Hand-over after the visit to the model brand

They want a standard-size analog metal-gear servo to sell under their own name, for radio-controlled cars, boats and small robots. We make it under contract, 100,000 a year. It is a mid-priced product: cost matters, but returns for stripped teeth would hurt them more.

**It has to fit what customers own**
- Panel cut-out 41 × 20.7 mm. Four mounting holes on 48.6 × 9.5 mm, for the usual rubber mounts with eyelets (4.7 mm holes).
- Output axis on the centre line, 10.1 mm from the middle of the body, toward the cable end.
- 25-tooth output spline, 5.9 mm across, with an M3 horn screw.
- Three-wire receiver plug at 2.54 mm pitch, on at least 230 mm of lead.
- Pulses of 520 to 2,520 µs, 50 a second, for 90° each way.

**Performance**
- At 6 V: 1.99 N·m at stall and 375°/s. It must also run on 4.8 V.
- Working torque 0.7 N·m, for up to a fifth of the time. One horn comes with it. Its outer hole, at least 19 mm out, should carry 3.2 kg.
- A stall with the linkage jammed on that outer hole must do no harm.
- No more than 1° of play at the horn.
- The receiver supply gives 5 A for short peaks.

**Limits**
- No more than 30 mm deep below the mounting ears, and 52 mm high overall with the horn.
- 65 g at most with the horn.
- −10 to 55 °C, with dust and vibration. No water rating is asked for.

We have our usual moulding, machining, gear-cutting, press and assembly shops. Outside suppliers cover castings, powder metal, heat treatment, plating, springs, circuit boards, motors and standard hardware.

The designer's answer:

### What the stall torque does to a 20 mm wide case

Heights count from the base, and x runs from the middle toward the cable. The output is at x = 10.1.

At 375°/s the output turns at 62.5 rpm. A brushed motor that fits the width runs at 15,000 to 20,000 rpm, so the reduction must be between 240:1 and 320:1. Two severe cases are:

- **Stall:** 1.99 N·m at an output wheel of 8.25 mm pitch radius is 241 N on the teeth, or 257 N along the pressure line.
- **Jammed linkage:** the horn's outer hole is at 21.4 mm, so 1.99 / 0.0214 = 93 N pulls sideways above the case as well.

### Four meshes folded over two pins

| Question | Chosen | Alternative | Why it loses |
|---|---|---|---|
| Reduction | four spur meshes, 264.6:1 | three meshes | 6.4:1 each needs 71 teeth on an 11-tooth pinion; even at module 0.3 that is 21.3 mm, wider than the case |
| | | worm | at about 40% efficiency, 10.2 mN·m × 264.6 × 0.4 = 1.08 N·m |
| Gear axes | two pins, train folded back | all axes in a row | 9.6 + 9.6 + 9.6 + 11 = 39.8 mm between first and last axis, longer than the inside |
| Output support | two ball bearings | plain bushes | with the linkage jammed, (157 N × 2.5 + 193 N × 3) × 0.15 = 0.15 N·m is lost, nearly all the motor's margin |
| Position sensor | potentiometer on the output | magnetic encoder | it adds a magnet and a chip; the potentiometer alone gives the analog amplifier the voltage it compares |

The centre pin is at x = −0.9 and carries the first and third gears. The far pin is at x = −10.5 and carries the second gear, directly above the motor shaft. A tower on the deck therefore houses the motor pinion and holds the far pin's lower bush. The second wheel is a bell that covers this tower, and the first wheel reaches the pinion through a window in it.

### Teeth that grow with the load

Forces are taken back from 1.99 N·m with about 5% lost per mesh.

| Mesh | Teeth | Module | Wheel face, mm | Force, N | Force / (face × module), MPa |
|---|---|---|---|---|---|
| Motor to first | 11:53 | 0.3 | 1.0 | 5.3 | 18 |
| First to second | 11:53 | 0.3 | 1.5 | 24 | 54 |
| Second to third | 10:38 | 0.4 | 2.2 | 92 | 105 |
| Third to output | 11:33 | 0.5 | 4.5 | 241 | 107 |

Root stress is roughly three and a half times the last column. In the first two wheels that is at most 190 MPa, which half-hard brass bears: it typically yields at about 310 MPa, and the order must name that temper. The last two see an estimated 365 to 385 MPa, so they are hardened steel. The output wheel is 17.1 mm across its tips and clears the lid's side walls by about 0.3 mm, so it can hardly grow.

Pinions have a positive profile shift and wheels a negative one, which keeps the small pinions from being undercut. The fine meshes are set 0.03 mm open to allow for moulded centres. The last two are kept tight, because their play shows most at the horn.

### Motor against demand

The motor is 16 mm across and 18 mm long. Stall needs 1.99 / (264.6 × 0.8) = 9.4 mN·m. The motor gives 10.2 mN·m through lead and bridge, which makes 2.16 N·m at the output. Free speed is 19,000 / 264.6 × 6 = 431°/s before losses, and about 400°/s after them. It draws 3.7 A at stall.

### Output gear, bearings and stops

The lower bearing (5 × 11 × 3) sits inside the output gear's hub, on a hollow post of the deck. The sensor's shaft rises through that post. The upper bearing (6 × 10 × 2.5) sits in the lid. Their middles are 11.85 mm apart, and the horn's arm sits low on its hub, with its top only 5.75 mm above the middle of the upper one.

- Lower: 257 × 9.3 / 11.85 = 202 N at stall. The jammed linkage adds up to 93 × 5.75 / 11.85 = 45 N, making 247 N, or 268 N at the motor's full 2.16 N·m. The static rating is 282 N; some makers list less for this size, so the order names the rating.
- Upper: 55 N at stall, and up to 55 + 93 × 17.6 / 11.85 = 193 N with the linkage jammed, or 210 N at 2.16 N·m. The static rating is 218 N.

With the upper bearing 2 mm lower and the arm 2.7 mm higher on its hub, the two would see 289 N and 258 N, both over their ratings. Larger bearings would thin the output wheel's rim and take half the stops' width.

Only the outer rings are pressed, so no press force passes through the balls.

A lug on the output wheel meets two blocks in the lid at ±95°, 5° past the last command. At about 6.2 mm radius it pushes with 320 N on roughly 2 × 2.8 mm, or 57 MPa. The potentiometer travels ±110°, so the stops act first.

### Pieces and how they are made

At 100,000 a year, moulds and a sintering die pay for themselves.

| Piece | Material | Process and what it asks |
|---|---|---|
| Top, middle and bottom shells | PA6-GF30 | moulded; drafted, side walls 1 to 1.1 mm |
| Horn | PA6-GF30 | moulded with its spline socket |
| Output gear | sintered steel | pressed with teeth, lug, spline and key socket; bored, tapped, teeth hardened, seats ground, nickel-plated; tooth roots fully round |
| Third wheel; second and third pinions | 16MnCr5 | turned, hobbed, case-hardened |
| First and second wheels, motor pinion | brass C360 | turned, hobbed |
| First pinion | phosphor bronze | turned, hobbed; runs on the steel pin |
| Pin bushes (4) | brass C360 | turned, knurled, reamed |
| Sensor key | PA6 | moulded |
| Grommet | TPE | moulded |
| Control board | FR4 | etched, reflowed |
| Label | PET | die-cut |

The three gear pinions have their teeth turned down to stubs at one end, and these are pressed into the wheels.

Motor, potentiometer, bearings, 2 mm dowel pins, screws and plug are bought.

### Board and wires

The board lies flat between motor and cover, with the motor's tabs soldered through it. It holds the analog amplifier, a bridge of four MOSFETs and a trimmer for neutral. Three thin wires run to the potentiometer, with slack so that the board can swing out. The 265 mm lead leaves through a grommet pinched at the lower seam.

The board limits the current in two ways:

- **Peak:** 4.3 A ± 10%, so 3.9 to 4.7 A. That allows the 3.7 A of a stall and stays under the supply's 5 A, which a reversal at full speed could briefly exceed.
- **Long stall:** after 2 s above 1.6 A, it cuts back to 0.5 A until the drive stops or reverses. Without this the motor could overheat and burn someone. The working torque draws about 22 / 3 / 6 = 1.2 A and doesn't set off the cut. At 0.5 A the heat is 0.5² × 6 / 3.7 = 0.41 W, under the 1.2² × 6 / 3.7 / 5 = 0.47 W that the working duty averages at the least.

### Assembly and service

1. Press the bushes into the middle shell. Fit the motor with its pinion from below, and screw it from above.
2. Tilt the first gear in under the tower and drop in both pins. Add the second gear.
3. Fit the potentiometer from below. Lower the output gear onto its post with the sensor at neutral, then add the third gear.
4. Grease, and close the lid with its bearing and bushes.
5. Fit and solder the board, set neutral, and add the cover.
6. Drive four 2 × 30 screws from below. They hold all three shells and bite 4.1 mm into the lid.
7. Add label, horn and horn screw.

For service, the same four screws free the cover and, once the horn is off, the lid.

### Check against the brief

| Target | Verdict |
|---|---|
| Cut-out, holes, axis, spline, plug | met; body 40.5 × 20.2 mm, but the grommet stands 5.25 mm out at the end and must go through the panel first, at a tilt |
| Depth below ears 30 mm | met, 27.2 mm |
| Height 52 mm | met, 48.9 mm |
| Mass 65 g | 57.9 g estimated; to be weighed |
| Lead 230 mm | met, 265 mm |
| Stall 1.99 N·m | 2.16 N·m calculated at 80% efficiency; to be tested |
| Speed 375°/s | about 400°/s estimated; to be tested |
| Running on 4.8 V | to be tested |
| 90° each way from the given pulses | gears and stops allow it; amplifier to be tested |
| 3.2 kg at the outer hole | reach met, 21.4 mm; load 31.4 N × 21.4 mm = 0.67 N·m, inside 0.7, to be tested with the duty below |
| 0.7 N·m for a fifth of the time | about a third of the 22 W stall power, mostly motor heat; to be tested |
| Jammed linkage does no harm | missed on paper in the cold: at the calculated 2.16 N·m the upper bearing sees 210 N against 218 N static, and the lower one 268 N against 282 N, but at −10 °C the windings resist about 12% less, and 2.16 / 0.88 = 2.45 N·m makes that 238 N and 304 N. The board's peak limit must come down to 3.6 A and be held within ± 4% instead of 10%, which keeps the output between 1.99 and 2.2 N·m; to be tested |
| No stripped teeth | not shown: the root stresses are for a steady stall, so the shock of a jam at speed and the teeth's fatigue have to be worked out, then tested |
| Play 1° | 0.5° from the thinned teeth, about 0.8° estimated with clearances. Seats 0.06 mm too far apart, which their tolerance allows, add 2 × 0.06 × tan 20° / 8.25 = 0.3° and miss the target, so the last mesh needs a closer position than 0.125 mm; to be tested |
| Supply peak 5 A | met on paper: 3.7 A calculated at stall, and the board limits a reversal at full speed to 4.7 A at most. This may lengthen the overshoot; to be tested |
| −10 to 55 °C, dust, vibration | to be tested |
| Cost | not costed |

Weak spots, which stay open:

- The lid's boss takes no larger upper bearing. A jam on an inner horn hole loads the upper bearing past its rating, and on the two innermost holes the lower one as well. A customer's own horn with a higher arm can do the same. We have to ask the brand whether the three inner holes can go, and whether its leaflet can rule out higher horns.
- The plug bears 3 A continuously, less than the stall current, so a stall overloads it until the board cuts back. The time and currents of that cut have to be tested with motor and plug. A lasting load just under 1.6 A doesn't set it off, yet heats the motor with at least 1.6² × 6 / 3.7 = 4.2 W, nine times the 0.47 W above. The board must cut back on such a load too, and that has to be tested.
- Moulded centres can open the fine meshes by up to 0.1 mm, where tooth overlap gets short. How much is left there must be worked out before release, and the moulds corrected if trial shells measure that wide.

design.py (build123d, millimetres) builds the pieces and their assembly, and ends with product, the parts list, where each made piece names the folder of its shop programs. Its other words: bodies: what moves as one, the first standing still; joins: how the copies of a body hold; joints: a tree, each at 0 in the pose drawn; stops: copies that meet at the end of a range; couples: gears, screws, belts and cables; cables: drawn only; order: each copy with the way it comes from, and how far; show: about six seconds of the product at work; stands: false if it is held, hung or bolted down; mounted: what a wall, door or bench holds; yearly: how many are made in a year; spec: the ratings, loads, sizes and flows of such a product; turn: leaves its place by turning; drives: what moves each axis; tools: tool points with their payload; tolerances: datums, sizes and fits that matter, by piece. Part 1 of 2:

FILE: design.py
"""Standard-size analog metal-gear servo: three moulded shells, four spur meshes, a 25-tooth output spline."""
from functools import cache
from math import acos, asin, cos, pi, radians, sin, tan

from build123d import *


# ---- Case. Heights count from the base; the three shells share its middle as their origin.
BODY_L, BODY_W, BODY_R = 40.5, 20.2, 0.5  # at the lower seam; fits the standard-servo cut-out, 41 x 20.7
DRAFT = 0.5
LOWER_SEAM, UPPER_SEAM, SHOULDER, STEP_TOP, PLATFORM_TOP = 5.6, 27.2, 36.1, 38, 38.5
WALL, LID_WALL, FLOOR, ROOT_R = 1.1, 1, 1.2, 0.3
SEAM_BREAK, EDGE_R = 0.1, 0.25
RIM_W, RIM_H = 0.35, 0.2  # fine ledge round the shoulder
SCREW_X, SCREW_Y = 17.5, 7.5
SCREW_CLEAR, SCREW_PILOT, PILOT_TOP = 2.2, 1.65, 34.5
POST_R, DECK_POST_R, LID_POST_R = 2, 1.9, 1.75
LIP_T, LIP_H, LIP_PLAY, LIP_LEAD_IN = 0.8, 0.8, 0.05, 30

# ---- Top shell
EAR_SPAN, EAR_T, EAR_R = 56, 2.6, 2
EAR_HOLE, EAR_SLOT, EAR_PITCH_X, EAR_PITCH_Y = 4.7, 2.6, 48.6, 9.5  # standard-servo mounting, for rubber mounts and eyelets
GUSSET_TIP, GUSSET_H, GUSSET_T, GUSSET_RIDGE, EAR_BLEND = 26.8, 1.7, 1.6, 0.5, 0.3
STEP_R, STEP_DRAFT, STEP_BLEND = 9.75, 3, 2
PLATFORM_W, PLATFORM_FROM, PLATFORM_TO = 17.3, -14.7, -1.4
BULGE_R, BULGE_BLEND, NUB_R = 6.5, 1, 2.3
BOSS_D, BOSS_TOP, TIER_D, TIER_TOP, SHAFT_HOLE = 13.2, 41.3, 11.2, 41.7, 6.3
LABEL_L, LABEL_W, LABEL_T, LABEL_R, LABEL_X = 10.6, 16, 0.1, 0.8, -7.8
SEAT_BOSS_D, BUSH_BOSS_D, RIB, RIB_Z = 12.2, 5.7, 0.8, 36.2  # the last is the ribs' underside
STOP_GAP, STOP_REACH = 0.5, 12  # over the output wheel; a length that runs past the walls
STOP_CORE_D, STOP_CORE_AT = 1.6, (5.5, 7.2)  # each stop is cored, so that the lid doesn't sink over it
SEAT_LEAD_IN, END_PLAY = (0.15, 0.4), 0.2  # wide and deep; the output's float under the upper bearing

# ---- Bottom cover
COVER_INSET, BEVEL_H, BEVEL_W = 0.05, 3.5, 1.2
RECESS_R, RECESS_H = 2.4, 1.3
DIMPLE_D, DIMPLE_H, GATE_D = 2.3, 0.3, 1
LEDGE_XS, LEDGE_Y = (-13.5, 10.1), 7.2

# ---- Gear train: module, teeth, profile shift, backlash taken off the teeth
# The two fine meshes are set 0.03 open, and run from 0.08 close to 0.1 wide. The last two are kept tight, for under 1 deg of play at the horn.
MOTOR_PINION, FIRST_WHEEL = (0.3, 11, 0.35, 0.04), (0.3, 53, -0.45, 0.04)
FIRST_PINION, SECOND_WHEEL = (0.3, 11, 0.35, 0.04), (0.3, 53, -0.45, 0.04)
SECOND_PINION, THIRD_WHEEL = (0.4, 10, 0.4, 0.025), (0.4, 38, -0.4, 0.025)
THIRD_PINION, OUTPUT_WHEEL = (0.5, 11, 0.4, 0.02), (0.5, 33, -0.4, 0.02)
PRESSURE_ANGLE, OUT_X = 20, 10.1
TRAVEL, STOP_AT, SENSOR_TRAVEL = 90, 95, 110  # each way: commanded, to the stops, and to the potentiometer's ends
CENTRE_X = OUT_X - THIRD_PINION[0] * (THIRD_PINION[1] + OUTPUT_WHEEL[1]) / 2
FAR_X = CENTRE_X - MOTOR_PINION[0] * (MOTOR_PINION[1] + FIRST_WHEEL[1]) / 2
PIN_D, CENTRE_PIN_L, FAR_PIN_L, PIN_PLAY, RUNNING_BORE = 2, 15, 10, 0.3, 2.03
BUSH_D, BUSH_BORE, BUSH_L, BUSH_SEAT, BUSH_PROUD = 3.5, 2.01, 2, 3.47, 0.2
DECK_BUSH_Z, TOWER_BUSH_Z, LID_BUSH_Z = 22.4, 27.4, 35.3  # undersides
MOTOR_PINION_Z, MOTOR_PINION_L, MOTOR_KNURL = 23.7, 2.4, 2.04  # the motor's shaft is knurled under the pinion
FIRST_Z, FIRST_FACE, FIRST_L, FIRST_STUB, FIRST_RELIEF = 24.45, 1, 3.4, 3.65, 2.1
SECOND_Z, SECOND_FACE, SECOND_L, SECOND_STUB = 26, 1.5, 5.7, 4.45
BELL_D, BELL_BORE, BELL_H, BELL_WEB = 10.4, 8.2, 5.4, 1.8
THIRD_Z, THIRD_FACE, THIRD_L, THIRD_STUB = 27.9, 2.2, 7.25, 5.95
THRUST, LEAD_IN, BREAK = 0.15, 0.3, 0.1  # a pinion's end stands THRUST proud of its wheel
STUB_TIGHT, HARD_STUB_TIGHT = 0.05, 0.02  # in brass, where the stubs bite, and in the ground bore of the hardened third wheel

# ---- Output
SPLINE_TEETH, SPLINE_ROOT, SPLINE_D, SPLINE_TIP, SPLINE_L = 25, 5.3, 5.9, 46, 4.7  # 25T servo spline, 5.9 across
OUTPUT_Z, HUB_H, HUB_D, OUTPUT_FACE, SINTER_DRAFT = 26.1, 1.8, 13.8, 4.5, 6  # the hub's end; the wheel stands on the hub
WHEEL_TOP = OUTPUT_Z + HUB_H + OUTPUT_FACE
# Each bearing is pressed by its outer ring and slips on at its inner one, so that no press acts through the balls.
UPPER_BEARING, UPPER_BEARING_Z, UPPER_SEAT, JOURNAL_D = (6, 10, 2.5), 38.2, 9.97, 5.99  # MR106, the largest that the boss takes, static rating 218 N: 55 N at stall, 193 N with the horn's load
LOWER_BEARING, LOWER_SEAT, LOWER_POST = (5, 11, 3), 10.99, 4.99  # 618/5, static rating 282 N: 202 N at stall, 247 N with the horn's load
RING_RELIEF, LOWER_RELIEF_D, UPPER_RELIEF_D, PRESSED_RECESS = 0.2, 9.6, 8.8, 8.4
SHANK_D, SHANK_BLEND = 6.05, 0.3  # under the journal; the third wheel passes it on its way down
HORN_THREAD, HORN_PITCH, HORN_THREAD_L, HORN_DRILL_L = 3, 0.5, 6, 7.5  # M3 for the horn screw
LUG_W, LUG_R, LUG_PAD_R, LUG_FALL = 3.2, 7.2, 3.55, 2.3  # stop lug on the wheel; its pad is the upper bearing's shoulder
KEY_AF, KEY_H, KEY_GAP, KEY_CORNER_X = 4, 1.9, 0.3, 1.4  # key and socket lack one corner, and fit one way only
KEY_PIP_ROOM = 0.5  # at that corner, for the pip of the key's gate
KEY_TIGHT, KEY_BORE_TIGHT = 0.08, 0.03  # snug on the sensor's shaft, so that the sensor has no play
KEY_Z = OUTPUT_Z + LOWER_BEARING[2] + RING_RELIEF

# ---- Horn
HORN_ANGLE = 9 * 360 / SPLINE_TEETH
HORN_R, HORN_TIP_R, HORN_REACH, HORN_T, HORN_ARM_Z = 6.85, 3.8, 21.4, 2.1, -2.9  # heights count from the spline's tip; a low arm spares the bearings
HORN_PAD_H, HORN_PAD_D, HORN_HUB_D, HORN_SOCKET = 3.7, 11.2, 10, 3.4
HORN_WEB, HORN_WELL_D, HORN_MOUTH_D, HORN_FLARE, HORN_CLEAR = 1, 6.6, 8.5, 1, 3.2
HORN_HOLE, HORN_HOLES, HORN_HOLE_PITCH, SPLINE_TIGHT = 1.5, 4, 3, 0.04

# ---- Middle shell, motor and sensor
DECK_Z, DECK_T = 22.4, 1.2
DECK_TOP = DECK_Z + DECK_T
TOWER_D, TOWER_DRAFT, WINDOW_TOP, WHEEL_GAP = 7.6, 3, 26.6, 0.3
COLUMN_D, COLUMN_BORE, COLUMN_RIB_T, COLUMN_RIB_H, COLUMN_FOOT = 6.5, 2.3, 1.2, 2.1, (8.6, 0.7)  # the foot's diameter and height
MOTOR_D, MOTOR_L, MOTOR_SHAFT, MOTOR_BOSS, MOTOR_BOSS_H = 16, 16.6, 2, 4.8, 1
MOTOR_REAR_D, MOTOR_REAR_H, MOTOR_SCREW, MOTOR_SCREW_Y, MOTOR_CLEAR = 4.4, 1.4, 1.6, 5.5, 1.8
MOTOR_PEG, MOTOR_PEG_H, MOTOR_PEG_X = 1.5, 0.9, -5.5  # a peg of the deck in the motor's third hole lets it in one way only
MOTOR_TAB, MOTOR_TAB_Y, POCKET_PLAY, POCKET_H = (1.4, 0.3, 1.6), 5.6, 0.1, 8
POT_D, POT_H, POT_BUSH_D, POT_BUSH_H, POT_SHAFT, POT_FLAT = 12, 5, 4, 1.3, 2, 1.5
POT_LUG, POT_TAB, POT_TAB_X, POT_TAB_PITCH = (1, 1.5, 2), (0.3, 1, 2), 2.5, 2.5
POT_SCREW_R, POT_SCREW_ANGLE, POT_SCREW_L, POT_BOSS_D, POT_PROUD = 7.8, 135, 5, 4, 0.15  # the body stands proud, so that the heads clamp it
POT_SCREWS = [(OUT_X + POT_SCREW_R * cos(radians(POT_SCREW_ANGLE)), s * POT_SCREW_R * sin(radians(POT_SCREW_ANGLE))) for s in (1, -1)]
SIDE_LIPS, END_LIPS = ((-7, -4.2), (3, 6.5), (13.7, 14.8)), ((-1, 3.4, 5), (1, 3.4, 5))  # from and to; end, from and to

# ---- Board, lead and plug. The board's bridge and trimmer face the cover.
BOARD_T, BOARD_W, BOARD_FROM, BOARD_TO, BOARD_NOTCH = 0.8, 15.7, -18.6, 17.6, (15.2, 5.2)
BOARD_TOP = DECK_Z - MOTOR_L
BOARD_R, BOARD_BOSS_HOLE, BOARD_TAB_HOLE, BOARD_WIRE_HOLE, BOARD_PLAY = 0.6, 4.8, 1.7, 0.8, 0.2
SENSOR_PAD_X, SENSOR_PAD_Y, LEAD_PAD_X, PAD_PITCH = 11.2, -4, 14.9, 2
WIRE_D, SENSOR_WIRE_D, LEAD_L = 1.4, 0.8, 265
LEAD_Z = BOARD_TOP - BOARD_T - WIRE_D / 2
GROMMET_FLANGE, GROMMET_ROOT, GROMMET_TIP, GROMMET_NOSE = (7.4, 5, 1.2), (5.9, 3.6), (5.5, 2.8), 4
NOTCH_W, NOTCH_H, NOTCH_DRAFT, GROMMET_GAP, GROMMET_INNER = 5.6, 3.2, 5, 0.05, 0.9
NECK_SQUEEZE, WIRE_SQUEEZE = 0.15, 0.2  # the shells pinch the grommet, and it grips the lead
SENSOR_BEND, SENSOR_LOOP_X = 2.4, 4  # slack that lets the board swing out
PLUG, PLUG_PITCH, CONTACT = (14, 7.9, 2.6), 2.54, (11, 1.6, 1.6)  # JR servo plug, three sockets at 2.54
LEAD_KNEE, LEAD_DIP, LEAD_DROP = (4.5, 1.6), 20, 13
LEAD_BEND, LEAD_FIRST_BEND, LEAD_RUN = 7, 47, 25

# ---- Screws: shank, length, head across, head high, six-lobe socket across
CASE_SCREW = (2, 30, 3.2, 1.2, 2.2)
HORN_SCREW = (HORN_THREAD, 6, 4.8, 1.4, 3.8)
POT_SCREW = (2, POT_SCREW_L, 5.6, 1.4, 2)
MOTOR_SCREW_L, FORMING_PITCH = 3, 0.6

BASE = (Align.CENTER, Align.CENTER, Align.MIN)
HANG = (Align.CENTER, Align.CENTER, Align.MAX)


def level(z):
    return Plane.XY.offset(z)


def drafted(sketch, height, angle=DRAFT):
    """A level sketch drawn up or down by height, its sides leaning in by the draft."""
    with BuildPart() as prisms:
        for face in sketch.faces():
            prism = Solid.extrude(face, (0, 0, height))
            sides = [f for f in prism.faces() if abs(f.normal_at().Z) < 0.5]
            add(prism.draft(sides, Plane(face.center(), z_dir=(0, 0, height)), angle))
    return prisms.part


def case_size(z, inset=0):
    """Length and width of the drafted case at height z, less an inset all round."""
    less = 2 * ((z - LOWER_SEAM) * tan(radians(DRAFT)) + inset)
    return BODY_L - less, BODY_W - less


def tip_radius(gear):
    module, count, shift, _ = gear
    return module * (count / 2 + 1 + shift)


def teeth(gear, z=0, round_roots=False):
    """Sketch of involute teeth at height z, the first tooth on +X. A round root is one arc from flank to flank, below the base circle."""
    module, count, shift, backlash = gear
    pressure, pitch = radians(PRESSURE_ANGLE), module * count / 2
    base, root, tip = pitch * cos(pressure), pitch - module * (1.25 - shift), tip_radius(gear)
    thickness = module * (pi / 2 + 2 * shift * tan(pressure)) - backlash

    def flank(r, tooth, side):
        roll = acos(min(base / r, 1))
        a = 2 * pi * tooth / count + side * (thickness / (2 * pitch) + tan(pressure) - pressure - tan(roll) + roll)
        return r * cos(a), r * sin(a)

    foot = max(base, root)
    with BuildSketch(level(z)) as sketch:
        with BuildLine():
            for k in range(count):
                for side in (-1, 1):
                    ThreePointArc(*(flank(r, k, side) for r in (foot, (foot + tip) / 2, tip)))
                    if root < foot and not round_roots:
                        Line(flank(root, k, side), flank(foot, k, side))
                RadiusArc(flank(tip, k, -1), flank(tip, k, 1), -tip)
                if round_roots:
                    ThreePointArc(flank(foot, k, 1), flank(root, k + 0.5, 0), flank(foot, k + 1, -1))
                else:
                    RadiusArc(flank(root, k, 1), flank(root, k + 1, -1), -root)
        make_face()
    return sketch.sketch


def output_teeth(z):
    # the die forms these roots, so they are drawn fully round; the other gears get their root fillets from the hob
    return teeth(OUTPUT_WHEEL, z, round_roots=True)


def spline_points(play=0):
    """Corners of the output spline's outline, the first tooth on +X."""
    flanks = ((-0.42, SPLINE_ROOT), (-0.12, SPLINE_D), (0.12, SPLINE_D), (0.42, SPLINE_ROOT))
    return [((d + play) / 2 * cos(a := 2 * pi * (k + share) / SPLINE_TEETH), (d + play) / 2 * sin(a)) for k in range(SPLINE_TEETH) for share, d in flanks]


def spline(z, play=0):
    with BuildSketch(level(z)) as sketch:
        Polygon(*spline_points(play), align=None)
    return sketch.sketch


def corners(z, radius):
    """Sketch of four blocks that fill the case's corners and are rounded about the screws."""
    with BuildSketch(level(z)) as sketch:
        with GridLocations(2 * (SCREW_X + 2 * radius), 2 * (SCREW_Y + 2 * radius), 2, 2):
            RectangleRounded(6 * radius, 6 * radius, radius)
    return sketch.sketch


def room(mouth, floor, wall, post):
    """A shell's inside between its four screw posts, from the height of its mouth to that of its floor."""
    length, width = case_size(mouth, wall)
    with BuildSketch(level(mouth)) as sketch:
        Rectangle(length, width)
        add(corners(0, post), mode=Mode.SUBTRACT)
        fillet([v for v in sketch.vertices() if abs(v.X) > length / 2 - 0.01 or abs(v.Y) > width / 2 - 0.01], BODY_R)
    with BuildPart() as inside:
        add(drafted(sketch.sketch, floor - mouth))
        fillet(inside.edges().filter_by_position(Axis.Z, floor - 0.01, floor + 0.01), ROOT_R)
    return inside.part


def rebate(seam, wall):
    """The room that the next shell's wall takes above a seam, round the lips."""
    with BuildPart() as frame:
        with Locations((0, 0, seam)):
            Box(BODY_L, BODY_W, LIP_H, align=BASE)
        with BuildSketch(level(seam)):
            Rectangle(*case_size(seam, wall + LIP_PLAY))
        extrude(amount=LIP_H - LEAD_IN, taper=DRAFT, mode=Mode.SUBTRACT)
        with BuildSketch(level(seam + LIP_H - LEAD_IN)):
            Rectangle(*case_size(seam + LIP_H - LEAD_IN, wall + LIP_PLAY))
        extrude(amount=LEAD_IN, taper=LIP_LEAD_IN, mode=Mode.SUBTRACT)
    return frame.part


def notch(x, squeeze=0):
    """Sketch of the grommet's notch in the end wall, wider toward the seam."""
    slope = tan(radians(NOTCH_DRAFT))
    low, high, half = LEAD_Z - NOTCH_H / 2 - squeeze, LEAD_Z + NOTCH_H / 2 + squeeze, NOTCH_W / 2 + squeeze
    side = [(half, low), (half + (LOWER_SEAM - low) * slope, LOWER_SEAM), (half + (2 * LOWER_SEAM - low - high) * slope, high)]
    with BuildSketch(Plane.YZ.offset(x)) as sketch:
        Polygon(*side, *[(-y, z) for y, z in reversed(side)], align=None)
    return sketch.sketch


def tower_window():
    """The room that the first wheel needs in the tower, open through the deck for the mould's core."""
    with BuildPart() as window:
        with BuildSketch(level(DECK_Z)):
            with Locations((FAR_X, 0)):
                Circle(TOWER_D / 2 + DECK_T * tan(radians(TOWER_DRAFT)))
        extrude(amount=WINDOW_TOP - DECK_Z, taper=TOWER_DRAFT)
        with BuildSketch(level(DECK_Z)):
            with Locations((CENTRE_X, 0)):
                Circle(tip_radius(FIRST_WHEEL) + WHEEL_GAP + 0.1)
        extrude(amount=WINDOW_TOP - DECK_Z, taper=1, mode=Mode.INTERSECT)
    return window.part


def stops():
    """The output's two stops: blocks between the lug's flank and the third wheel, joined to ceiling and side wall."""
    foot = WHEEL_TOP + STOP_GAP
    with BuildPart() as blocks:
        with BuildSketch(Plane.YZ):
            Polygon(*[(y, z) for z, y in ((foot, lug_flank(foot)), (STEP_TOP, lug_flank(STEP_TOP)), (STEP_TOP, STOP_REACH / 2), (foot, STOP_REACH / 2 - 0.1))], align=None)
        extrude(amount=STOP_REACH)
    with BuildPart() as pair:
        with Locations(Location((OUT_X, 0, 0), (0, 0, STOP_AT))):
            add(blocks.part)
        with Locations((CENTRE_X, 0, foot)):
            clear = tip_radius(THIRD_WHEEL) + WHEEL_GAP
            Cone(clear + 0.1, clear, STEP_TOP - foot, align=BASE, mode=Mode.SUBTRACT)
        with Locations((*STOP_CORE_AT, foot)):
            Cone(STOP_CORE_D / 2, STOP_CORE_D / 2 - 0.05, STEP_TOP - foot, align=BASE, mode=Mode.SUBTRACT)
        mirror(about=Plane.XZ)
    return pair.part


def lug_flank(z):
    """Half the width of the stop lug at height z."""
    return LUG_W / 2 - (z - WHEEL_TOP) * tan(radians(SINTER_DRAFT))


@cache
def make_top_shell():
    length, width = case_size(UPPER_SEAM)
    ear_top, ceiling, step_foot, stop_foot = UPPER_SEAM + EAR_T, SHOULDER - LID_WALL, SHOULDER - 0.4, WHEEL_TOP + STOP_GAP
    with BuildPart() as shell:
        # walls and mounting ears
        with BuildSketch(level(UPPER_SEAM)):
            RectangleRounded(length, width, BODY_R)
        extrude(amount=SHOULDER - RIM_H - UPPER_SEAM, taper=DRAFT)
        fillet(shell.edges().group_by(Axis.Z)[-1], EDGE_R / 2)
        with BuildSketch(level(SHOULDER - RIM_H)):
            RectangleRounded(*case_size(SHOULDER, RIM_W), BODY_R - RIM_H)
        extrude(amount=RIM_H, taper=STEP_DRAFT)
        fillet(shell.edges().group_by(Axis.Z)[-1], EDGE_R / 2)
        with BuildPart() as ears:
            with BuildSketch(level(UPPER_SEAM)):
                RectangleRounded(EAR_SPAN, width, EAR_R)
            extrude(amount=EAR_T, taper=DRAFT)
            fillet(ears.edges().group_by(Axis.Z)[-1], EDGE_R)
        with BuildSketch(level(UPPER_SEAM)):
            with GridLocations(EAR_PITCH_X, EAR_PITCH_Y, 2, 2):
                Circle(EAR_HOLE / 2)
            with GridLocations(EAR_PITCH_X + EAR_HOLE, EAR_PITCH_Y, 2, 2):
                Rectangle(EAR_HOLE, EAR_SLOT)
        extrude(amount=EAR_T, mode=Mode.SUBTRACT)
        # each ear blends into the end wall, and has a pointed gusset
        with BuildPart():
            root = case_size(ear_top)[0] / 2
            with BuildSketch(Plane.XZ):
                with Locations((root, ear_top)):
                    Rectangle(2 * EAR_BLEND, 2 * EAR_BLEND)
                with Locations((root + EAR_BLEND - 0.01, ear_top + EAR_BLEND + 0.01)):
                    Circle(EAR_BLEND + 0.02, mode=Mode.SUBTRACT)
            extrude(amount=width / 2 - BODY_R, both=True)
            for x, share in ((root - 0.2, 1), (GUSSET_TIP, 0.04)):
                with BuildSketch(Plane.YZ.offset(x)):
                    foot, ridge = share * GUSSET_T / 2, share * GUSSET_RIDGE / 2
                    Polygon((-foot, ear_top), (foot, ear_top), (ridge, ear_top + share * GUSSET_H), (-ridge, ear_top + share * GUSSET_H), align=None)
            loft(ruled=True)
            mirror(about=Plane.YZ)
        # round step over the output gear
        with BuildPart() as step:
            with BuildSketch(level(step_foot)) as outline:
                with Locations((OUT_X, 0)):
                    Circle(STEP_R)
                    Rectangle(OUT_X - PLATFORM_TO + 2, PLATFORM_W, align=(Align.MAX, Align.CENTER))
                fillet([v for v in outline.vertices() if 0 < v.X < OUT_X], STEP_BLEND)
            extrude(amount=STEP_TOP - step_foot, taper=STEP_DRAFT)
            fillet(step.edges().group_by(Axis.Z)[-1], EDGE_R)
        # label platform, with a nub over the centre pin and a bulge round the far pin
        with BuildPart() as platform:
            with BuildSketch(level(step_foot)) as outline:
                with Locations((FAR_X, 0)):
                    Circle(BULGE_R)
                with Locations((CENTRE_X, 0)):
                    Circle(NUB_R)
                with Locations(((PLATFORM_FROM + PLATFORM_TO) / 2, 0)):
                    RectangleRounded(PLATFORM_TO - PLATFORM_FROM, PLATFORM_W, BODY_R)
                fillet([v for v in outline.vertices() if abs(v.X - PLATFORM_FROM) < 0.01 and abs(v.Y) < BULGE_R], BULGE_BLEND)
            extrude(amount=PLATFORM_TOP - step_foot, taper=STEP_DRAFT)
            fillet(platform.edges().group_by(Axis.Z)[-1], EDGE_R / 2)
        with BuildSketch(level(PLATFORM_TOP)):
            with Locations((LABEL_X, 0)):
                RectangleRounded(LABEL_L + 0.2, LABEL_W + 0.2, LABEL_R + 0.1)
        extrude(amount=-LABEL_T, mode=Mode.SUBTRACT)
        # two-tier bearing boss
        for diameter, top in ((BOSS_D, BOSS_TOP), (TIER_D, TIER_TOP)):
            with BuildSketch(level(STEP_TOP)):
                with Locations((OUT_X, 0)):
                    Circle(diameter / 2)
            extrude(amount=top - STEP_TOP, taper=1)
            fillet(shell.edges().group_by(Axis.Z)[-1], EDGE_R)
        # gear room
        with BuildPart(mode=Mode.SUBTRACT):
            add(room(UPPER_SEAM, ceiling, LID_WALL, LID_POST_R))
            inner_w = PLATFORM_W - 2 * LID_WALL - 0.2
            with BuildSketch(level(ceiling - ROOT_R)):
                with Locations((OUT_X, 0)):
                    Circle(STEP_R - LID_WALL - 0.1)
                    Rectangle(OUT_X - PLATFORM_FROM - LID_WALL - 0.1, inner_w, align=(Align.MAX, Align.CENTER))
                with Locations((FAR_X, 0)):
                    Circle(BULGE_R - LID_WALL - 0.1)
            extrude(amount=STEP_TOP - SHOULDER + ROOT_R, taper=1)
            with Locations((CENTRE_X, 0, ceiling)):
                Cylinder(tip_radius(THIRD_WHEEL) + WHEEL_GAP, WHEEL_GAP, align=BASE)
            # bosses for bearing and bushes, tied by ribs
            with BuildSketch(level(RIB_Z)):
                with Locations((OUT_X, 0)):
                    Circle(SEAT_BOSS_D / 2)
                Rectangle(length, RIB)
                with Locations((CENTRE_X, 0), (FAR_X, 0)):
                    Rectangle(RIB, width)
            extrude(amount=STEP_TOP - RIB_Z, mode=Mode.SUBTRACT)
            with Locations(*[(x, 0, LID_BUSH_Z + BUSH_PROUD) for x in (CENTRE_X, FAR_X)]):
                Cylinder(BUSH_BOSS_D / 2, BUSH_L, align=BASE, mode=Mode.SUBTRACT)
            add(stops(), mode=Mode.SUBTRACT)
        # the bearing's way past the stops, its seat, bush seats and screw pilots
        seat_top, mouth = UPPER_BEARING_Z + UPPER_BEARING[2], UPPER_SEAT / 2 + SEAT_LEAD_IN[0]
        with Locations((OUT_X, 0, UPPER_BEARING_Z)):
            Cone(mouth + 0.03, mouth, UPPER_BEARING_Z - stop_foot, align=HANG, mode=Mode.SUBTRACT)
            Cone(mouth, UPPER_SEAT / 2, SEAT_LEAD_IN[1], align=BASE, mode=Mode.SUBTRACT)
            Cylinder(UPPER_SEAT / 2, seat_top - UPPER_BEARING_Z, align=BASE, mode=Mode.SUBTRACT)
        with Locations((OUT_X, 0, seat_top)):
            Cylinder(UPPER_RELIEF_D / 2, RING_RELIEF, align=BASE, mode=Mode.SUBTRACT)
            Cylinder(SHAFT_HOLE / 2, TIER_TOP - seat_top, align=BASE, mode=Mode.SUBTRACT)
        with Locations(*[(x, 0, LID_BUSH_Z) for x in (CENTRE_X, FAR_X)]):
            Cylinder(BUSH_SEAT / 2, BUSH_L, align=BASE, mode=Mode.SUBTRACT)
            Cylinder(PIN_D / 2 + 0.2, BUSH_L + PIN_PLAY, align=BASE, mode=Mode.SUBTRACT)
            with Locations((0, 0, BUSH_PROUD)):
                Cone(BUSH_SEAT / 2 + SEAT_LEAD_IN[0], BUSH_SEAT / 2, LEAD_IN, align=BASE, mode=Mode.SUBTRACT)
        with Locations(level(UPPER_SEAM)), GridLocations(2 * SCREW_X, 2 * SCREW_Y, 2, 2):
            Cylinder(SCREW_PILOT / 2, PILOT_TOP - UPPER_SEAM, align=BASE, mode=Mode.SUBTRACT)
    return shell.part


@cache
def make_middle_shell():
    inner_l, inner_w = case_size(UPPER_SEAM, LID_WALL + LIP_PLAY)
    with BuildPart() as shell:
        with BuildSketch(level(LOWER_SEAM)):
            RectangleRounded(BODY_L, BODY_W, BODY_R)
        extrude(amount=UPPER_SEAM - LOWER_SEAM, taper=DRAFT)
        chamfer(shell.edges().group_by(Axis.Z)[-1], SEAM_BREAK)
        # lower room, with the pockets for motor and sensor
        with BuildPart(mode=Mode.SUBTRACT):
            add(room(LOWER_SEAM, DECK_Z, WALL, POST_R))
            pocket = MOTOR_D / 2 + POCKET_PLAY
            with BuildSketch(level(DECK_Z), mode=Mode.PRIVATE) as cradle:
                with Locations((FAR_X + pocket + LID_WALL / 2, 0)):
                    Rectangle(LID_WALL, BODY_W)
                with Locations(*[(FAR_X, s * (pocket + 1)) for s in (1, -1)]):
                    Rectangle(LID_WALL, 2)
                with Locations((FAR_X - pocket - 1, 0)):
                    Rectangle(2, LID_WALL)
            add(drafted(cradle.sketch, -POCKET_H), mode=Mode.SUBTRACT)
            with Locations((FAR_X + MOTOR_PEG_X, 0, DECK_Z)):
                Cone(MOTOR_PEG / 2 - 0.2, MOTOR_PEG / 2, MOTOR_PEG_H, align=HANG, mode=Mode.SUBTRACT)
            # floor under the centre pin's bush
            with BuildSketch(level(DECK_Z), mode=Mode.PRIVATE) as floor:
                with Locations((CENTRE_X, 0)):
                    Circle(BUSH_BOSS_D / 2)
                split(bisect_by=Plane.YZ.offset(FAR_X + pocket + LID_WALL / 2))
            add(drafted(floor.sketch, -LID_WALL), mode=Mode.SUBTRACT)
            with BuildSketch(level(DECK_Z), mode=Mode.PRIVATE) as collar:
                with Locations((OUT_X, 0)):
                    Circle(POT_D / 2 + POCKET_PLAY + LID_WALL)
                with Locations(*POT_SCREWS):
                    Circle(POT_BOSS_D / 2)
            add(drafted(collar.sketch, POT_PROUD - POT_H), mode=Mode.SUBTRACT)
            # two ribs that hold the board down
            with BuildSketch(level(DECK_Z), mode=Mode.PRIVATE) as ribs:
                with Locations(*[(LEDGE_XS[1], s * (LEDGE_Y + 1.4)) for s in (1, -1)]):
                    Rectangle(WALL, 3.6)
            add(drafted(ribs.sketch, BOARD_TOP + BOARD_PLAY - DECK_Z), mode=Mode.SUBTRACT)
        with BuildSketch(level(DECK_Z - POT_H)):
            with Locations((OUT_X, 0)):
                Circle(POT_D / 2 + POCKET_PLAY)
                Rectangle(POT_D / 2 + 2 * POT_LUG[0], POT_LUG[1] + 2 * POCKET_PLAY, align=(Align.MIN, Align.CENTER))
        extrude(amount=POT_H, taper=DRAFT, mode=Mode.SUBTRACT)
        with Locations(*[(x, y, DECK_TOP) for x, y in POT_SCREWS]):
            Cylinder(SCREW_PILOT / 2, POT_H + DECK_T, align=HANG, mode=Mode.SUBTRACT)
        extrude(notch(BODY_L / 2), amount=-2 * WALL, mode=Mode.SUBTRACT)
        # gear room, and the lips that locate the top shell
        add(room(UPPER_SEAM, DECK_TOP, LID_WALL, DECK_POST_R), mode=Mode.SUBTRACT)
        with BuildPart():
            with BuildSketch(level(DECK_TOP)):
                for side in (1, -1):
                    for start, end in SIDE_LIPS:
                        with Locations(((start + end) / 2, side * (inner_w - LIP_T / 2) / 2)):
                            Rectangle(end - start, 1.5 * LIP_T + 0.1)
                    for end, start, stop in END_LIPS:
                        with Locations((end * (inner_l - LIP_T / 2) / 2, side * (start + stop) / 2)):
                            Rectangle(1.5 * LIP_T + 0.1, stop - start)
            extrude(amount=UPPER_SEAM + LIP_H - DECK_TOP, taper=DRAFT)
            add(rebate(UPPER_SEAM, LID_WALL), mode=Mode.SUBTRACT)
        # tower round the motor pinion, which carries the far pin
        tower_top = TOWER_BUSH_Z + BUSH_L - BUSH_PROUD
        with BuildSketch(level(DECK_TOP)):
            with Locations((FAR_X, 0)):
                Circle(TOWER_D / 2)
        extrude(amount=tower_top - DECK_TOP, taper=TOWER_DRAFT)
        add(tower_window(), mode=Mode.SUBTRACT)
        with Locations((FAR_X, 0, DECK_Z)):
            Cylinder(MOTOR_BOSS / 2 + 0.02, DECK_T, align=BASE, mode=Mode.SUBTRACT)
            Cone(MOTOR_BOSS / 2, MOTOR_BOSS / 2 - 0.1, WINDOW_TOP - DECK_Z, align=BASE, mode=Mode.SUBTRACT)
            with GridLocations(0, 2 * MOTOR_SCREW_Y, 1, 2):
                Cylinder(MOTOR_CLEAR / 2, DECK_T, align=BASE, mode=Mode.SUBTRACT)
        # boss of the centre pin
        with Locations((CENTRE_X, 0, DECK_TOP)):
            Cylinder(BUSH_BOSS_D / 2, DECK_BUSH_Z + BUSH_L - BUSH_PROUD - DECK_TOP, align=BASE)
        with Locations((CENTRE_X, 0, DECK_BUSH_Z), (FAR_X, 0, TOWER_BUSH_Z)):
            Cylinder(BUSH_SEAT / 2, BUSH_L, align=BASE, mode=Mode.SUBTRACT)
            with Locations((0, 0, BUSH_L - BUSH_PROUD)):
                Cone(BUSH_SEAT / 2, BUSH_SEAT / 2 + SEAT_LEAD_IN[0], LEAD_IN, align=HANG, mode=Mode.SUBTRACT)
        # ribbed column of the lower bearing, cut back for the first wheel
        with BuildPart():
            with BuildSketch(level(DECK_TOP)):
                with Locations((OUT_X, 0)):
                    Circle(COLUMN_D / 2)
            extrude(amount=OUTPUT_Z - DECK_TOP, taper=DRAFT)
            with Locations((OUT_X, 0, DECK_TOP)):
                Cone(COLUMN_FOOT[0] / 2, COLUMN_D / 2 + 0.1, COLUMN_FOOT[1], align=BASE)
            with BuildSketch(level(DECK_TOP)):
                with Locations((OUT_X, 0)):
                    Rectangle(COLUMN_RIB_T, inner_w - LIP_T)
                    Rectangle((inner_l - LIP_T) / 2 - OUT_X, COLUMN_RIB_T, align=(Align.MIN, Align.CENTER))
            extrude(amount=COLUMN_RIB_H, taper=DRAFT)
            with Locations((CENTRE_X, 0, FIRST_Z - THRUST)):
                relief = tip_radius(FIRST_WHEEL) + WHEEL_GAP
                Cone(relief - 0.04, relief, OUTPUT_Z - FIRST_Z + THRUST, align=BASE, mode=Mode.SUBTRACT)
        with BuildPart() as post:
            with Locations((OUT_X, 0, OUTPUT_Z)):
                Cylinder(LOWER_POST / 2, LOWER_BEARING[2], align=BASE)
            chamfer(post.edges().group_by(Axis.Z)[-1], LEAD_IN)
        with Locations((OUT_X, 0, DECK_Z)):
            Cylinder(COLUMN_BORE / 2, KEY_Z - DECK_Z, align=BASE, mode=Mode.SUBTRACT)
            Cylinder(POT_BUSH_D / 2 + 0.03, POT_BUSH_H + 0.2, align=BASE, mode=Mode.SUBTRACT)
        # screw holes, drafted both ways from the deck
        with BuildSketch(level(LOWER_SEAM), mode=Mode.PRIVATE) as holes:
            with GridLocations(2 * SCREW_X, 2 * SCREW_Y, 2, 2):
                Circle(SCREW_CLEAR / 2 + (DECK_TOP - LOWER_SEAM) * tan(radians(DRAFT)) - 0.04)
        add(drafted(holes.sketch, DECK_TOP - LOWER_SEAM), mode=Mode.SUBTRACT)
        with Locations(level(DECK_TOP)), GridLocations(2 * SCREW_X, 2 * SCREW_Y, 2, 2):
            Cone(SCREW_CLEAR / 2 - 0.04, SCREW_CLEAR / 2, UPPER_SEAM - DECK_TOP, align=BASE, mode=Mode.SUBTRACT)
    return shell.part


@cache
def make_bottom_cover():
    lean = (LOWER_SEAM - BEVEL_H) * tan(radians(1))
    with BuildPart() as cover:
        for z, inset in ((0, COVER_INSET + BEVEL_W), (BEVEL_H, COVER_INSET + lean), (LOWER_SEAM, COVER_INSET)):
            with BuildSketch(level(z)):
                RectangleRounded(*case_size(LOWER_SEAM, inset), BODY_R)
        loft(ruled=True)
        # inside, with screw posts and two pairs of ledges under the board
        with BuildPart(mode=Mode.SUBTRACT):
            for z, inset in ((FLOOR, WALL + BEVEL_W * (1 - FLOOR / BEVEL_H)), (BEVEL_H, WALL + lean), (LOWER_SEAM, WALL)):
                with BuildSketch(level(z)):
                    Rectangle(*case_size(LOWER_SEAM, inset))
            loft(ruled=True)
            with Locations((BODY_L / 2 - WALL, 0, LEAD_Z - NOTCH_H / 2)):
                Box(WALL, GROMMET_FLANGE[0] + 0.4, LOWER_SEAM, align=(Align.MAX, Align.CENTER, Align.MIN))
            extrude(corners(FLOOR, POST_R), amount=LOWER_SEAM, taper=DRAFT, mode=Mode.SUBTRACT)
            extrude(corners(FLOOR, RECESS_R + RIB), amount=RECESS_H, mode=Mode.SUBTRACT)
            with BuildSketch(level(FLOOR)):
                with Locations(*[(x, s * (LEDGE_Y + 1.5)) for x in LEDGE_XS for s in (1, -1)]):
                    Rectangle(LID_WALL, 3)
            extrude(amount=BOARD_TOP - BOARD_T - BOARD_PLAY - FLOOR, taper=DRAFT, mode=Mode.SUBTRACT)
        # lips that locate it in the middle shell
        with BuildPart():
            lip_end, lip_y = SCREW_X - POST_R - ROOT_R, BODY_W / 2 - WALL - LIP_T / 2 + LIP_PLAY
            with BuildSketch(level(FLOOR)):
                for start, end in ((-lip_end, LEDGE_XS[0] + 3), (LEDGE_XS[1] + 1, lip_end)):
                    with Locations(*[((start + end) / 2, s * lip_y) for s in (1, -1)]):
                        Rectangle(end - start, LIP_T + 0.2)
            extrude(amount=LOWER_SEAM + LIP_H - FLOOR, taper=DRAFT)
            add(rebate(LOWER_SEAM, WALL), mode=Mode.SUBTRACT)
        extrude(notch(BODY_L / 2), amount=-2 * WALL, mode=Mode.SUBTRACT)
        # corner recesses for the screw heads
        extrude(corners(0, RECESS_R), amount=RECESS_H, taper=2, mode=Mode.SUBTRACT)
        with GridLocations(2 * SCREW_X, 2 * SCREW_Y, 2, 2):
            Cylinder(SCREW_CLEAR / 2, LOWER_SEAM, align=BASE, mode=Mode.SUBTRACT)
        # dimple round the gate's pip
        Cone(DIMPLE_D / 2, DIMPLE_D / 2 - 0.05, DIMPLE_H, align=BASE, mode=Mode.SUBTRACT)
        Cone(GATE_D / 2, GATE_D / 2 + 0.1, DIMPLE_H, align=BASE)
    return cover.part


def make_label():
    with BuildPart() as label:
        with BuildSketch():
            RectangleRounded(LABEL_L, LABEL_W, LABEL_R)
        extrude(amount=LABEL_T)
    return label.part


def horn_outline(z):
    """Sketch of the horn's tapered arm at height z."""
    lean = asin((HORN_R - HORN_TIP_R) / HORN_REACH)
    root, tip = (HORN_R * sin(lean), HORN_R * cos(lean)), (HORN_REACH + HORN_TIP_R * sin(lean), HORN_TIP_R * cos(lean))
    with BuildSketch(level(z)) as sketch:
        with BuildLine():
            ThreePointArc(root, (-HORN_R, 0), (root[0], -root[1]))
            Line((root[0], -root[1]), (tip[0], -tip[1]))
            ThreePointArc((tip[0], -tip[1]), (HORN_REACH + HORN_TIP_R, 0), tip)
            Line(tip, root)
        make_face()
    return sketch.sketch


@cache
def make_horn():
    arm_top = HORN_ARM_Z + HORN_T
    top = arm_top + HORN_PAD_H
    with BuildPart() as horn:
        extrude(horn_outline(HORN_ARM_Z), amount=HORN_T)
        fillet(horn.edges().group_by(Axis.Z)[-1], EDGE_R)
        # hub above and below the arm
        with Locations((0, 0, arm_top)):
            Cone(HORN_PAD_D / 2, HORN_PAD_D / 2 - 0.1, HORN_PAD_H, align=BASE)
        with Locations((0, 0, -HORN_SOCKET)):
            Cone(HORN_HUB_D / 2 - 0.05, HORN_HUB_D / 2, HORN_SOCKET + HORN_ARM_Z, align=BASE)
        with Locations(*[(HORN_REACH - k * HORN_HOLE_PITCH, 0, HORN_ARM_Z) for k in range(HORN_HOLES)]):
            Cylinder(HORN_HOLE / 2, HORN_T, align=BASE, mode=Mode.SUBTRACT)
        # well for the screw's head
        with BuildSketch(Plane.XZ):
            Polygon((0, 0), (HORN_CLEAR / 2, 0), (HORN_CLEAR / 2, HORN_WEB), (HORN_WELL_D / 2 - 0.05, HORN_WEB),
                    (HORN_WELL_D / 2, top - HORN_FLARE), (HORN_MOUTH_D / 2, top), (0, top), align=None)
        revolve(axis=Axis.Z, mode=Mode.SUBTRACT)
        # socket for the 25T spline, a push fit
        extrude(spline(-HORN_SOCKET, -SPLINE_TIGHT), amount=HORN_SOCKET, mode=Mode.SUBTRACT)
        with Locations((0, 0, -HORN_SOCKET)):
            Cone(SPLINE_D / 2 + 0.15, SPLINE_D / 2 - 0.55, 0.7, align=BASE, mode=Mode.SUBTRACT)
    return horn.part


def key_outline(z, tight=0, room=0):
    """Sketch of the sensor key's hexagon at height z, one corner cut back."""
    with BuildSketch(level(z)) as sketch:
        RegularPolygon((KEY_AF + tight) / 2, 6, major_radius=False)
        split(bisect_by=Plane.YZ.offset(KEY_CORNER_X + room), keep=Keep.BOTTOM)
    return sketch.sketch


@cache
def output_blank(recess, facing=0):
    """The output gear as its die forms it, with a plain recess under the key's socket; facing is the stock on the spline's end."""
    tip, wheel_top, pad, key_z = SPLINE_TIP - OUTPUT_Z, WHEEL_TOP - OUTPUT_Z, UPPER_BEARING_Z - END_PLAY - OUTPUT_Z, KEY_Z - OUTPUT_Z
    slope = tan(radians(SINTER_DRAFT))
    with BuildPart() as gear:
        extrude(spline(tip - SPLINE_L), amount=SPLINE_L + facing)
        # hub, wheel and shank
        Cone(HUB_D / 2, HUB_D / 2 + HUB_H * slope, HUB_H, align=BASE)
        extrude(output_teeth(HUB_H), amount=OUTPUT_FACE)
        with BuildSketch(Plane.XZ):
            with BuildLine():
                foot = SHANK_D / 2 + SHANK_BLEND
                Polyline((SHANK_D / 2, wheel_top + SHANK_BLEND), (SHANK_D / 2, tip - SPLINE_L - LEAD_IN), (SPLINE_D / 2, tip - SPLINE_L), (0, tip - SPLINE_L), (0, wheel_top), (foot, wheel_top))
                RadiusArc((foot, wheel_top), (SHANK_D / 2, wheel_top + SHANK_BLEND), SHANK_BLEND)
            make_face()
        revolve(axis=Axis.Z)
        # stop lug, falling away outside its pad
        with BuildPart():
            with BuildSketch(Plane.XZ):
                Polygon((0, wheel_top), (LUG_R, wheel_top), (LUG_R - (pad - LUG_FALL - wheel_top) * slope, pad - LUG_FALL),
                        (LUG_PAD_R + LUG_FALL * slope, pad - LUG_FALL), (LUG_PAD_R, pad), (0, pad), align=None)
            revolve(axis=Axis.Z)
            with BuildSketch(Plane.YZ) as section:
                half = lug_flank(OUTPUT_Z + pad)
                Polygon((-LUG_W, 0), (LUG_W, 0), (LUG_W, wheel_top - 0.02), (LUG_W / 2, wheel_top - 0.02), (half, pad), (-half, pad), (-LUG_W / 2, wheel_top - 0.02), (-LUG_W, wheel_top - 0.02), align=None)
                fillet([v for v in section.vertices() if abs(abs(v.X) - LUG_W / 2) < 0.01], STOP_GAP)
            extrude(amount=LUG_R, mode=Mode.INTERSECT)
        # recess, and the socket of the sensor key
        Cylinder(recess / 2, key_z, align=BASE, mode=Mode.SUBTRACT)
        extrude(key_outline(key_z, room=KEY_PIP_ROOM), amount=KEY_H, mode=Mode.SUBTRACT)
    return gear.part


@cache
def make_output_gear():
    tip, journal, core = SPLINE_TIP - OUTPUT_Z, UPPER_BEARING_Z - END_PLAY - OUTPUT_Z, (HORN_THREAD - HORN_PITCH) / 2
    with BuildPart() as gear:
        add(output_blank(PRESSED_RECESS))
        # seat of the lower bearing; its shoulder touches the outer ring only
        with BuildSketch(Plane.XZ):
            Polygon((0, 0), (LOWER_SEAT / 2 + LEAD_IN, 0), (LOWER_SEAT / 2, LEAD_IN), (LOWER_SEAT / 2, LOWER_BEARING[2]), (LOWER_RELIEF_D / 2, LOWER_BEARING[2]),
                    (LOWER_RELIEF_D / 2, KEY_Z - OUTPUT_Z), (0, KEY_Z - OUTPUT_Z), align=None)
        revolve(axis=Axis.Z, mode=Mode.SUBTRACT)
        # ground journal, and the spline's lead-in
        with BuildSketch(Plane.XZ):
            Polygon((JOURNAL_D / 2, journal), (SHANK_D / 2 + 0.1, journal), (SHANK_D / 2 + 0.1, tip), (SPLINE_D / 2 - LEAD_IN, tip), (JOURNAL_D / 2, tip - LEAD_IN - (JOURNAL_D - SPLINE_D) / 2), align=None)
        revolve(axis=Axis.Z, mode=Mode.SUBTRACT)
        # thread for the horn screw
        with BuildSketch(Plane.XZ):
            Polygon((0, tip), (0, tip - HORN_DRILL_L - core * tan(radians(20))), (core, tip - HORN_DRILL_L), (core, tip - HORN_THREAD_L), (HORN_THREAD / 2, tip - HORN_THREAD_L),
                    (HORN_THREAD / 2, tip - 0.2), (HORN_THREAD / 2 + 0.2, tip), align=None)
        revolve(axis=Axis.Z, mode=Mode.SUBTRACT)
    return gear.part


def wheel(gear, face, hole):
    """A plain wheel, bored tight for its pinion's stub teeth, which enter from above."""
    with BuildPart() as part:
        extrude(teeth(gear), amount=face)
        Hole(hole / 2)
        chamfer(part.edges().filter_by(GeomType.CIRCLE).filter_by(lambda e: e.is_closed).sort_by(Axis.Z)[-1], BREAK)
    return part.part


def pinion(gear, length, stub, stub_length, bore):
    """A pinion whose teeth are turned down to stubs at its lower end, where they bite into the wheel."""
    outside = tip_radius(gear) + 1
    with BuildPart() as part:
        extrude(teeth(gear), amount=length)
        with BuildSketch(Plane.XZ):
            Polygon((stub / 2 - THRUST, 0), (outside, 0), (outside, stub_length), (stub / 2, stub_length), (stub / 2, 2 * THRUST), align=None)
        revolve(axis=Axis.Z, mode=Mode.SUBTRACT)
        Hole(bore / 2)
        chamfer(part.edges().filter_by(GeomType.CIRCLE).filter_by(lambda e: e.is_closed), BREAK)
    return part.part


def make_motor_pinion():
    with BuildPart() as part:
        extrude(teeth(MOTOR_PINION), amount=MOTOR_PINION_L)
        Hole(MOTOR_SHAFT / 2)
        chamfer(part.edges().filter_by(GeomType.CIRCLE).filter_by(lambda e: e.is_closed), BREAK)
    return part.part


def make_first_wheel():
    return wheel(FIRST_WHEEL, FIRST_FACE, FIRST_STUB - STUB_TIGHT)


def make_first_pinion():
    with BuildPart() as part:
        add(pinion(FIRST_PINION, FIRST_L, FIRST_STUB, FIRST_FACE + THRUST, RUNNING_BORE))
        # the bore is wider under the stubs, where the press fit closes it
        Cylinder(FIRST_RELIEF / 2, FIRST_FACE + THRUST, align=BASE, mode=Mode.SUBTRACT)
    return part.part


def make_second_wheel():
    with BuildPart() as bell:
        extrude(teeth(SECOND_WHEEL), amount=SECOND_FACE)
        Cylinder(BELL_D / 2, BELL_H, align=BASE)
        chamfer(bell.edges().group_by(Axis.Z)[-1], LEAD_IN)
        Cylinder(BELL_BORE / 2, BELL_H - BELL_WEB, align=BASE, mode=Mode.SUBTRACT)
        Hole((SECOND_STUB - STUB_TIGHT) / 2)
        chamfer(bell.edges().group_by(Axis.Z)[-1].sort_by(SortBy.RADIUS)[0], BREAK)
    return bell.part


def make_second_pinion():
    return pinion(SECOND_PINION, SECOND_L, SECOND_STUB, BELL_WEB + THRUST, RUNNING_BORE)


def make_third_wheel():
    return wheel(THIRD_WHEEL, THIRD_FACE, THIRD_STUB - HARD_STUB_TIGHT)


def make_third_pinion():
    return pinion(THIRD_PINION, THIRD_L, THIRD_STUB, THIRD_FACE + THRUST, RUNNING_BORE)


def make_pin_bush():
    # its straight knurl is drawn as a plain face
    with BuildPart() as bush:
        Cylinder(BUSH_D / 2, BUSH_L, align=BASE)
        chamfer(bush.edges().filter_by(GeomType.CIRCLE), 2 * BREAK)
        Hole(BUSH_BORE / 2)
        chamfer(bush.edges().filter_by(GeomType.CIRCLE).group_by(SortBy.RADIUS)[0], 2 * BREAK)
    return bush.part


def flatted(z, play):
    """Sketch of the sensor's flatted shaft at height z."""
    with BuildSketch(level(z)) as sketch:
        Circle(POT_SHAFT / 2 + play)
        split(bisect_by=Plane.YZ.offset(POT_FLAT - POT_SHAFT / 2 + play), keep=Keep.BOTTOM)
    return sketch.sketch

def make_sensor_key():
    with BuildPart() as key:
        extrude(key_outline(0, KEY_TIGHT), amount=KEY_H)
        chamfer(key.edges().group_by(Axis.Z)[-1], LEAD_IN)
        extrude(flatted(0, -KEY_BORE_TIGHT / 2), amount=KEY_H, mode=Mode.SUBTRACT)
        chamfer(key.faces().sort_by(Axis.Z)[0].inner_wires()[0].edges(), LEAD_IN)
    return key.part


@cache
def make_grommet():
    """Built on the case's origin, like the shells that pinch it."""
    width, height, thick = GROMMET_FLANGE
    outer, inner = BODY_L / 2 + GROMMET_GAP, BODY_L / 2 - WALL - GROMMET_GAP
    with BuildPart() as grommet:
        with BuildSketch(Plane.YZ.offset(outer)):
            with Locations((0, LEAD_Z)):
                RectangleRounded(width, height, 0.5)
        extrude(amount=thick)
        for x, size in ((outer + thick, GROMMET_ROOT), (outer + thick + GROMMET_NOSE, GROMMET_TIP)):
            with BuildSketch(Plane.YZ.offset(x)):
                with Locations((0, LEAD_Z)):
                    RectangleRounded(*size, 1)
        loft()
        fillet(grommet.edges().group_by(Axis.X)[-1], EDGE_R)
        # neck and inner flange
        extrude(notch(inner, NECK_SQUEEZE), amount=outer - inner)
        with BuildSketch(Plane.YZ.offset(inner)):
            with Locations((0, LEAD_Z - NOTCH_H / 2)):
                RectangleRounded(width, (height + NOTCH_H) / 2, 0.5, align=(Align.CENTER, Align.MIN))
        extrude(amount=-GROMMET_INNER)
        with BuildSketch(Plane.YZ.offset(inner - GROMMET_INNER)):
            with Locations((0, LEAD_Z)):
                SlotOverall(3 * WIRE_D - WIRE_SQUEEZE, WIRE_D - WIRE_SQUEEZE)
        extrude(amount=BODY_W / 2, mode=Mode.SUBTRACT)
    return grommet.part


def board_outline():
    """Sketch of the board, its corners cut away for the screw posts."""
    with BuildSketch() as sketch:
        with Locations(((BOARD_FROM + BOARD_TO) / 2, 0)):
            Rectangle(BOARD_TO - BOARD_FROM, BOARD_W)
        with GridLocations(2 * BOARD_NOTCH[0] + BOARD_W, 2 * BOARD_NOTCH[1] + BOARD_W, 2, 2):
            Rectangle(BOARD_W, BOARD_W, mode=Mode.SUBTRACT)
        fillet([v for v in sketch.vertices() if abs(v.Y) < BOARD_W / 2 - 0.1 and abs(v.X) < BOARD_NOTCH[0] + 0.1], 2 * BOARD_R)
        fillet([v for v in sketch.vertices() if abs(v.Y) > BOARD_W / 2 - 0.1 or abs(v.X) > BOARD_TO - 0.1], BOARD_R)
        with Locations((FAR_X, 0)):
            Circle(BOARD_BOSS_HOLE / 2, mode=Mode.SUBTRACT)
    return sketch.sketch


def make_control_board():
    with BuildPart() as board:
        extrude(board_outline(), amount=BOARD_T)
        with Locations((FAR_X, MOTOR_TAB_Y), (FAR_X, -MOTOR_TAB_Y)):
            Hole(BOARD_TAB_HOLE / 2)
        with Locations(*[(SENSOR_PAD_X, k * PAD_PITCH - SENSOR_PAD_Y) for k in (-1, 0, 1)]):
            Hole(BOARD_WIRE_HOLE / 2)
    return board.part


# ---- Bought parts


def make_motor():
    """Can and end cap; the origin is the middle of the mounting face."""
    # the cap that lies on the board is plastic and insulates the tabs; it is drawn as one with the can
    with BuildPart() as motor:
        Cylinder(MOTOR_D / 2, MOTOR_L, align=HANG)
        fillet(motor.edges().group_by(Axis.Z)[-1], 0.6)
        Cylinder(MOTOR_BOSS / 2, MOTOR_BOSS_H, align=BASE)
        chamfer(motor.edges().group_by(Axis.Z)[-1], LEAD_IN)
        with Locations((0, 0, -MOTOR_L)):
            Cylinder(MOTOR_REAR_D / 2, MOTOR_REAR_H, align=HANG)
            with GridLocations(0, 2 * MOTOR_TAB_Y, 1, 2):
                Box(*MOTOR_TAB, align=HANG)
            Cylinder(MOTOR_SHAFT / 2 + 0.02, MOTOR_L + MOTOR_BOSS_H, align=BASE, mode=Mode.SUBTRACT)
        with Locations((0, 0, -MOTOR_L / 2)):
            Cylinder(MOTOR_D / 3 + 0.2, MOTOR_L - 6.4, mode=Mode.SUBTRACT)
        with GridLocations(0, 2 * MOTOR_SCREW_Y, 1, 2):
            Cylinder(MOTOR_SCREW / 2, MOTOR_SCREW_L - 0.4, align=HANG, mode=Mode.SUBTRACT)
        with Locations((MOTOR_PEG_X, 0)):
            Cylinder(MOTOR_PEG / 2 + 0.05, MOTOR_PEG_H + 0.5, align=HANG, mode=Mode.SUBTRACT)
    return motor.part


def make_motor_rotor():
    with BuildPart() as rotor:
        with Locations((0, 0, 0.1 - MOTOR_L)):
            Cylinder(MOTOR_SHAFT / 2, MOTOR_L + MOTOR_PINION_Z + MOTOR_PINION_L - DECK_Z - 0.1, align=BASE)
        with Locations((0, 0, MOTOR_PINION_Z - DECK_Z)):
            Cylinder(MOTOR_KNURL / 2, MOTOR_PINION_L, align=BASE)
        chamfer(rotor.edges().group_by(Axis.Z)[-1], 2 * BREAK)
        with Locations((0, 0, -MOTOR_L / 2)):
            Cylinder(MOTOR_D / 3, MOTOR_L - 6.6)
    return rotor.part


def make_potentiometer():
    """Body with bush, locating lug and three solder tabs; the origin is the middle of the mounting face."""
    with BuildPart() as pot:
        Cylinder(POT_D / 2, POT_H, align=HANG)
        fillet(pot.edges().group_by(Axis.Z)[-1], 0.5)
        Cylinder(POT_BUSH_D / 2, POT_BUSH_H, align=BASE)
        chamfer(pot.edges().group_by(Axis.Z)[-1], LEAD_IN)
        with Locations((POT_D / 2, 0, -POT_H)):
            Box(2 * POT_LUG[0], *POT_LUG[1:], align=BASE)
        with Locations(*[(POT_TAB_X, k * POT_TAB_PITCH, -POT_H) for k in (-1, 0, 1)]):
            Box(*POT_TAB, align=HANG)
        with Locations((0, 0, 1 - POT_H)):
            Cylinder(POT_SHAFT / 2 + 0.02, POT_H + POT_BUSH_H, align=BASE, mode=Mode.SUBTRACT)
            Cylinder(POT_D / 3 + 0.1, 1.1, align=BASE, mode=Mode.SUBTRACT)
    return pot.part


def make_potentiometer_shaft():
    shoulder = KEY_Z - DECK_Z - KEY_GAP
    with BuildPart() as shaft:
        with Locations((0, 0, 1.05 - POT_H)):
            Cylinder(POT_D / 3, 1, align=BASE)
            Cylinder(POT_SHAFT / 2, shoulder + POT_H - 1.05, align=BASE)
        extrude(flatted(shoulder, 0), amount=KEY_H)
        chamfer(shaft.edges().group_by(Axis.Z)[-1], 2 * BREAK)
    return shaft.part


def bearing_ring(bearing, outer):
    """One ring of a miniature ball bearing; the outer one takes in the balls' room."""
    bore, outside, width = bearing
    land = (outside - bore) / 8
    with BuildPart() as ring:
        if outer:
            Cylinder(outside / 2, width, align=BASE)
            chamfer(ring.edges().filter_by(GeomType.CIRCLE), BREAK)
            Hole(outside / 2 - land)
            with Locations((0, 0, width / 2)):
                Cylinder(outside / 2 - land, width - 0.6)
            Hole(bore / 2 + land + 0.03)
        else:
            Cylinder(bore / 2 + land, width, align=BASE)
            Hole(bore / 2)
            chamfer(ring.edges().filter_by(GeomType.CIRCLE).group_by(SortBy.RADIUS)[0], 2 * BREAK)
    return ring.part


def make_upper_bearing_outer():
    return bearing_ring(UPPER_BEARING, True)


def make_upper_bearing_inner():
    return bearing_ring(UPPER_BEARING, False)


def make_lower_bearing_outer():
    return bearing_ring(LOWER_BEARING, True)


def make_lower_bearing_inner():
    return bearing_ring(LOWER_BEARING, False)


def dowel(diameter, length):
    with BuildPart() as pin:
        Cylinder(diameter / 2, length, align=BASE)
        chamfer(pin.edges().filter_by(GeomType.CIRCLE), diameter / 10)
    return pin.part


def make_centre_pin():
    return dowel(PIN_D, CENTRE_PIN_L)


def make_far_pin():
    return dowel(PIN_D, FAR_PIN_L)


def six_lobe_screw(shank, length, head, height, socket):
    with BuildPart() as screw:
        Cylinder(head / 2, height, align=BASE)
        fillet(screw.edges().group_by(Axis.Z)[-1], height / 4)
        Cylinder(shank / 2, length, align=HANG)
        chamfer(screw.edges().group_by(Axis.Z)[0], shank / 8)
        with BuildSketch(level(height)):
            Circle(socket / 2)
            with PolarLocations(0.56 * socket, 6):
                Circle(0.2 * socket, mode=Mode.SUBTRACT)
        extrude(amount=-0.7 * height, mode=Mode.SUBTRACT)
    return screw.part


def make_case_screw():
    return six_lobe_screw(*CASE_SCREW)


def make_horn_screw():
    return six_lobe_screw(*HORN_SCREW)


def make_sensor_screw():
    return six_lobe_screw(*POT_SCREW)


def make_motor_screw():
    with BuildPart() as screw:
        Cylinder(MOTOR_SCREW, 1.3, align=BASE)
        fillet(screw.edges().group_by(Axis.Z)[-1], 0.6)
        Cylinder(MOTOR_SCREW / 2, MOTOR_SCREW_L, align=HANG)
        chamfer(screw.edges().group_by(Axis.Z)[0], 2 * BREAK)
        with Locations((0, 0, 1.3)):
            Box(1.7, 0.4, 0.8, align=HANG, mode=Mode.SUBTRACT)
            Box(0.4, 1.7, 0.8, align=HANG, mode=Mode.SUBTRACT)
    return screw.part


def make_plug():
    """Housing; the wires enter at its origin, and it points along +X."""
    length, width, height = PLUG
    with BuildPart() as plug:
        Box(length, width, height, align=(Align.MIN, Align.CENTER, Align.CENTER))
        chamfer(plug.edges().filter_by(Axis.X).group_by(Axis.Z)[-1], 0.5)
        with GridLocations(0, PLUG_PITCH, 1, 3):
            Box(length - 1, *CONTACT[1:], align=(Align.MIN, Align.CENTER, Align.CENTER), mode=Mode.SUBTRACT)
            Box(length, 0.9, 0.9, align=(Align.MIN, Align.CENTER, Align.CENTER), mode=Mode.SUBTRACT)
            with Locations((length / 2, 0, 0)):
                Box(3, 1.2, height, align=BASE, mode=Mode.SUBTRACT)
    return plug.part
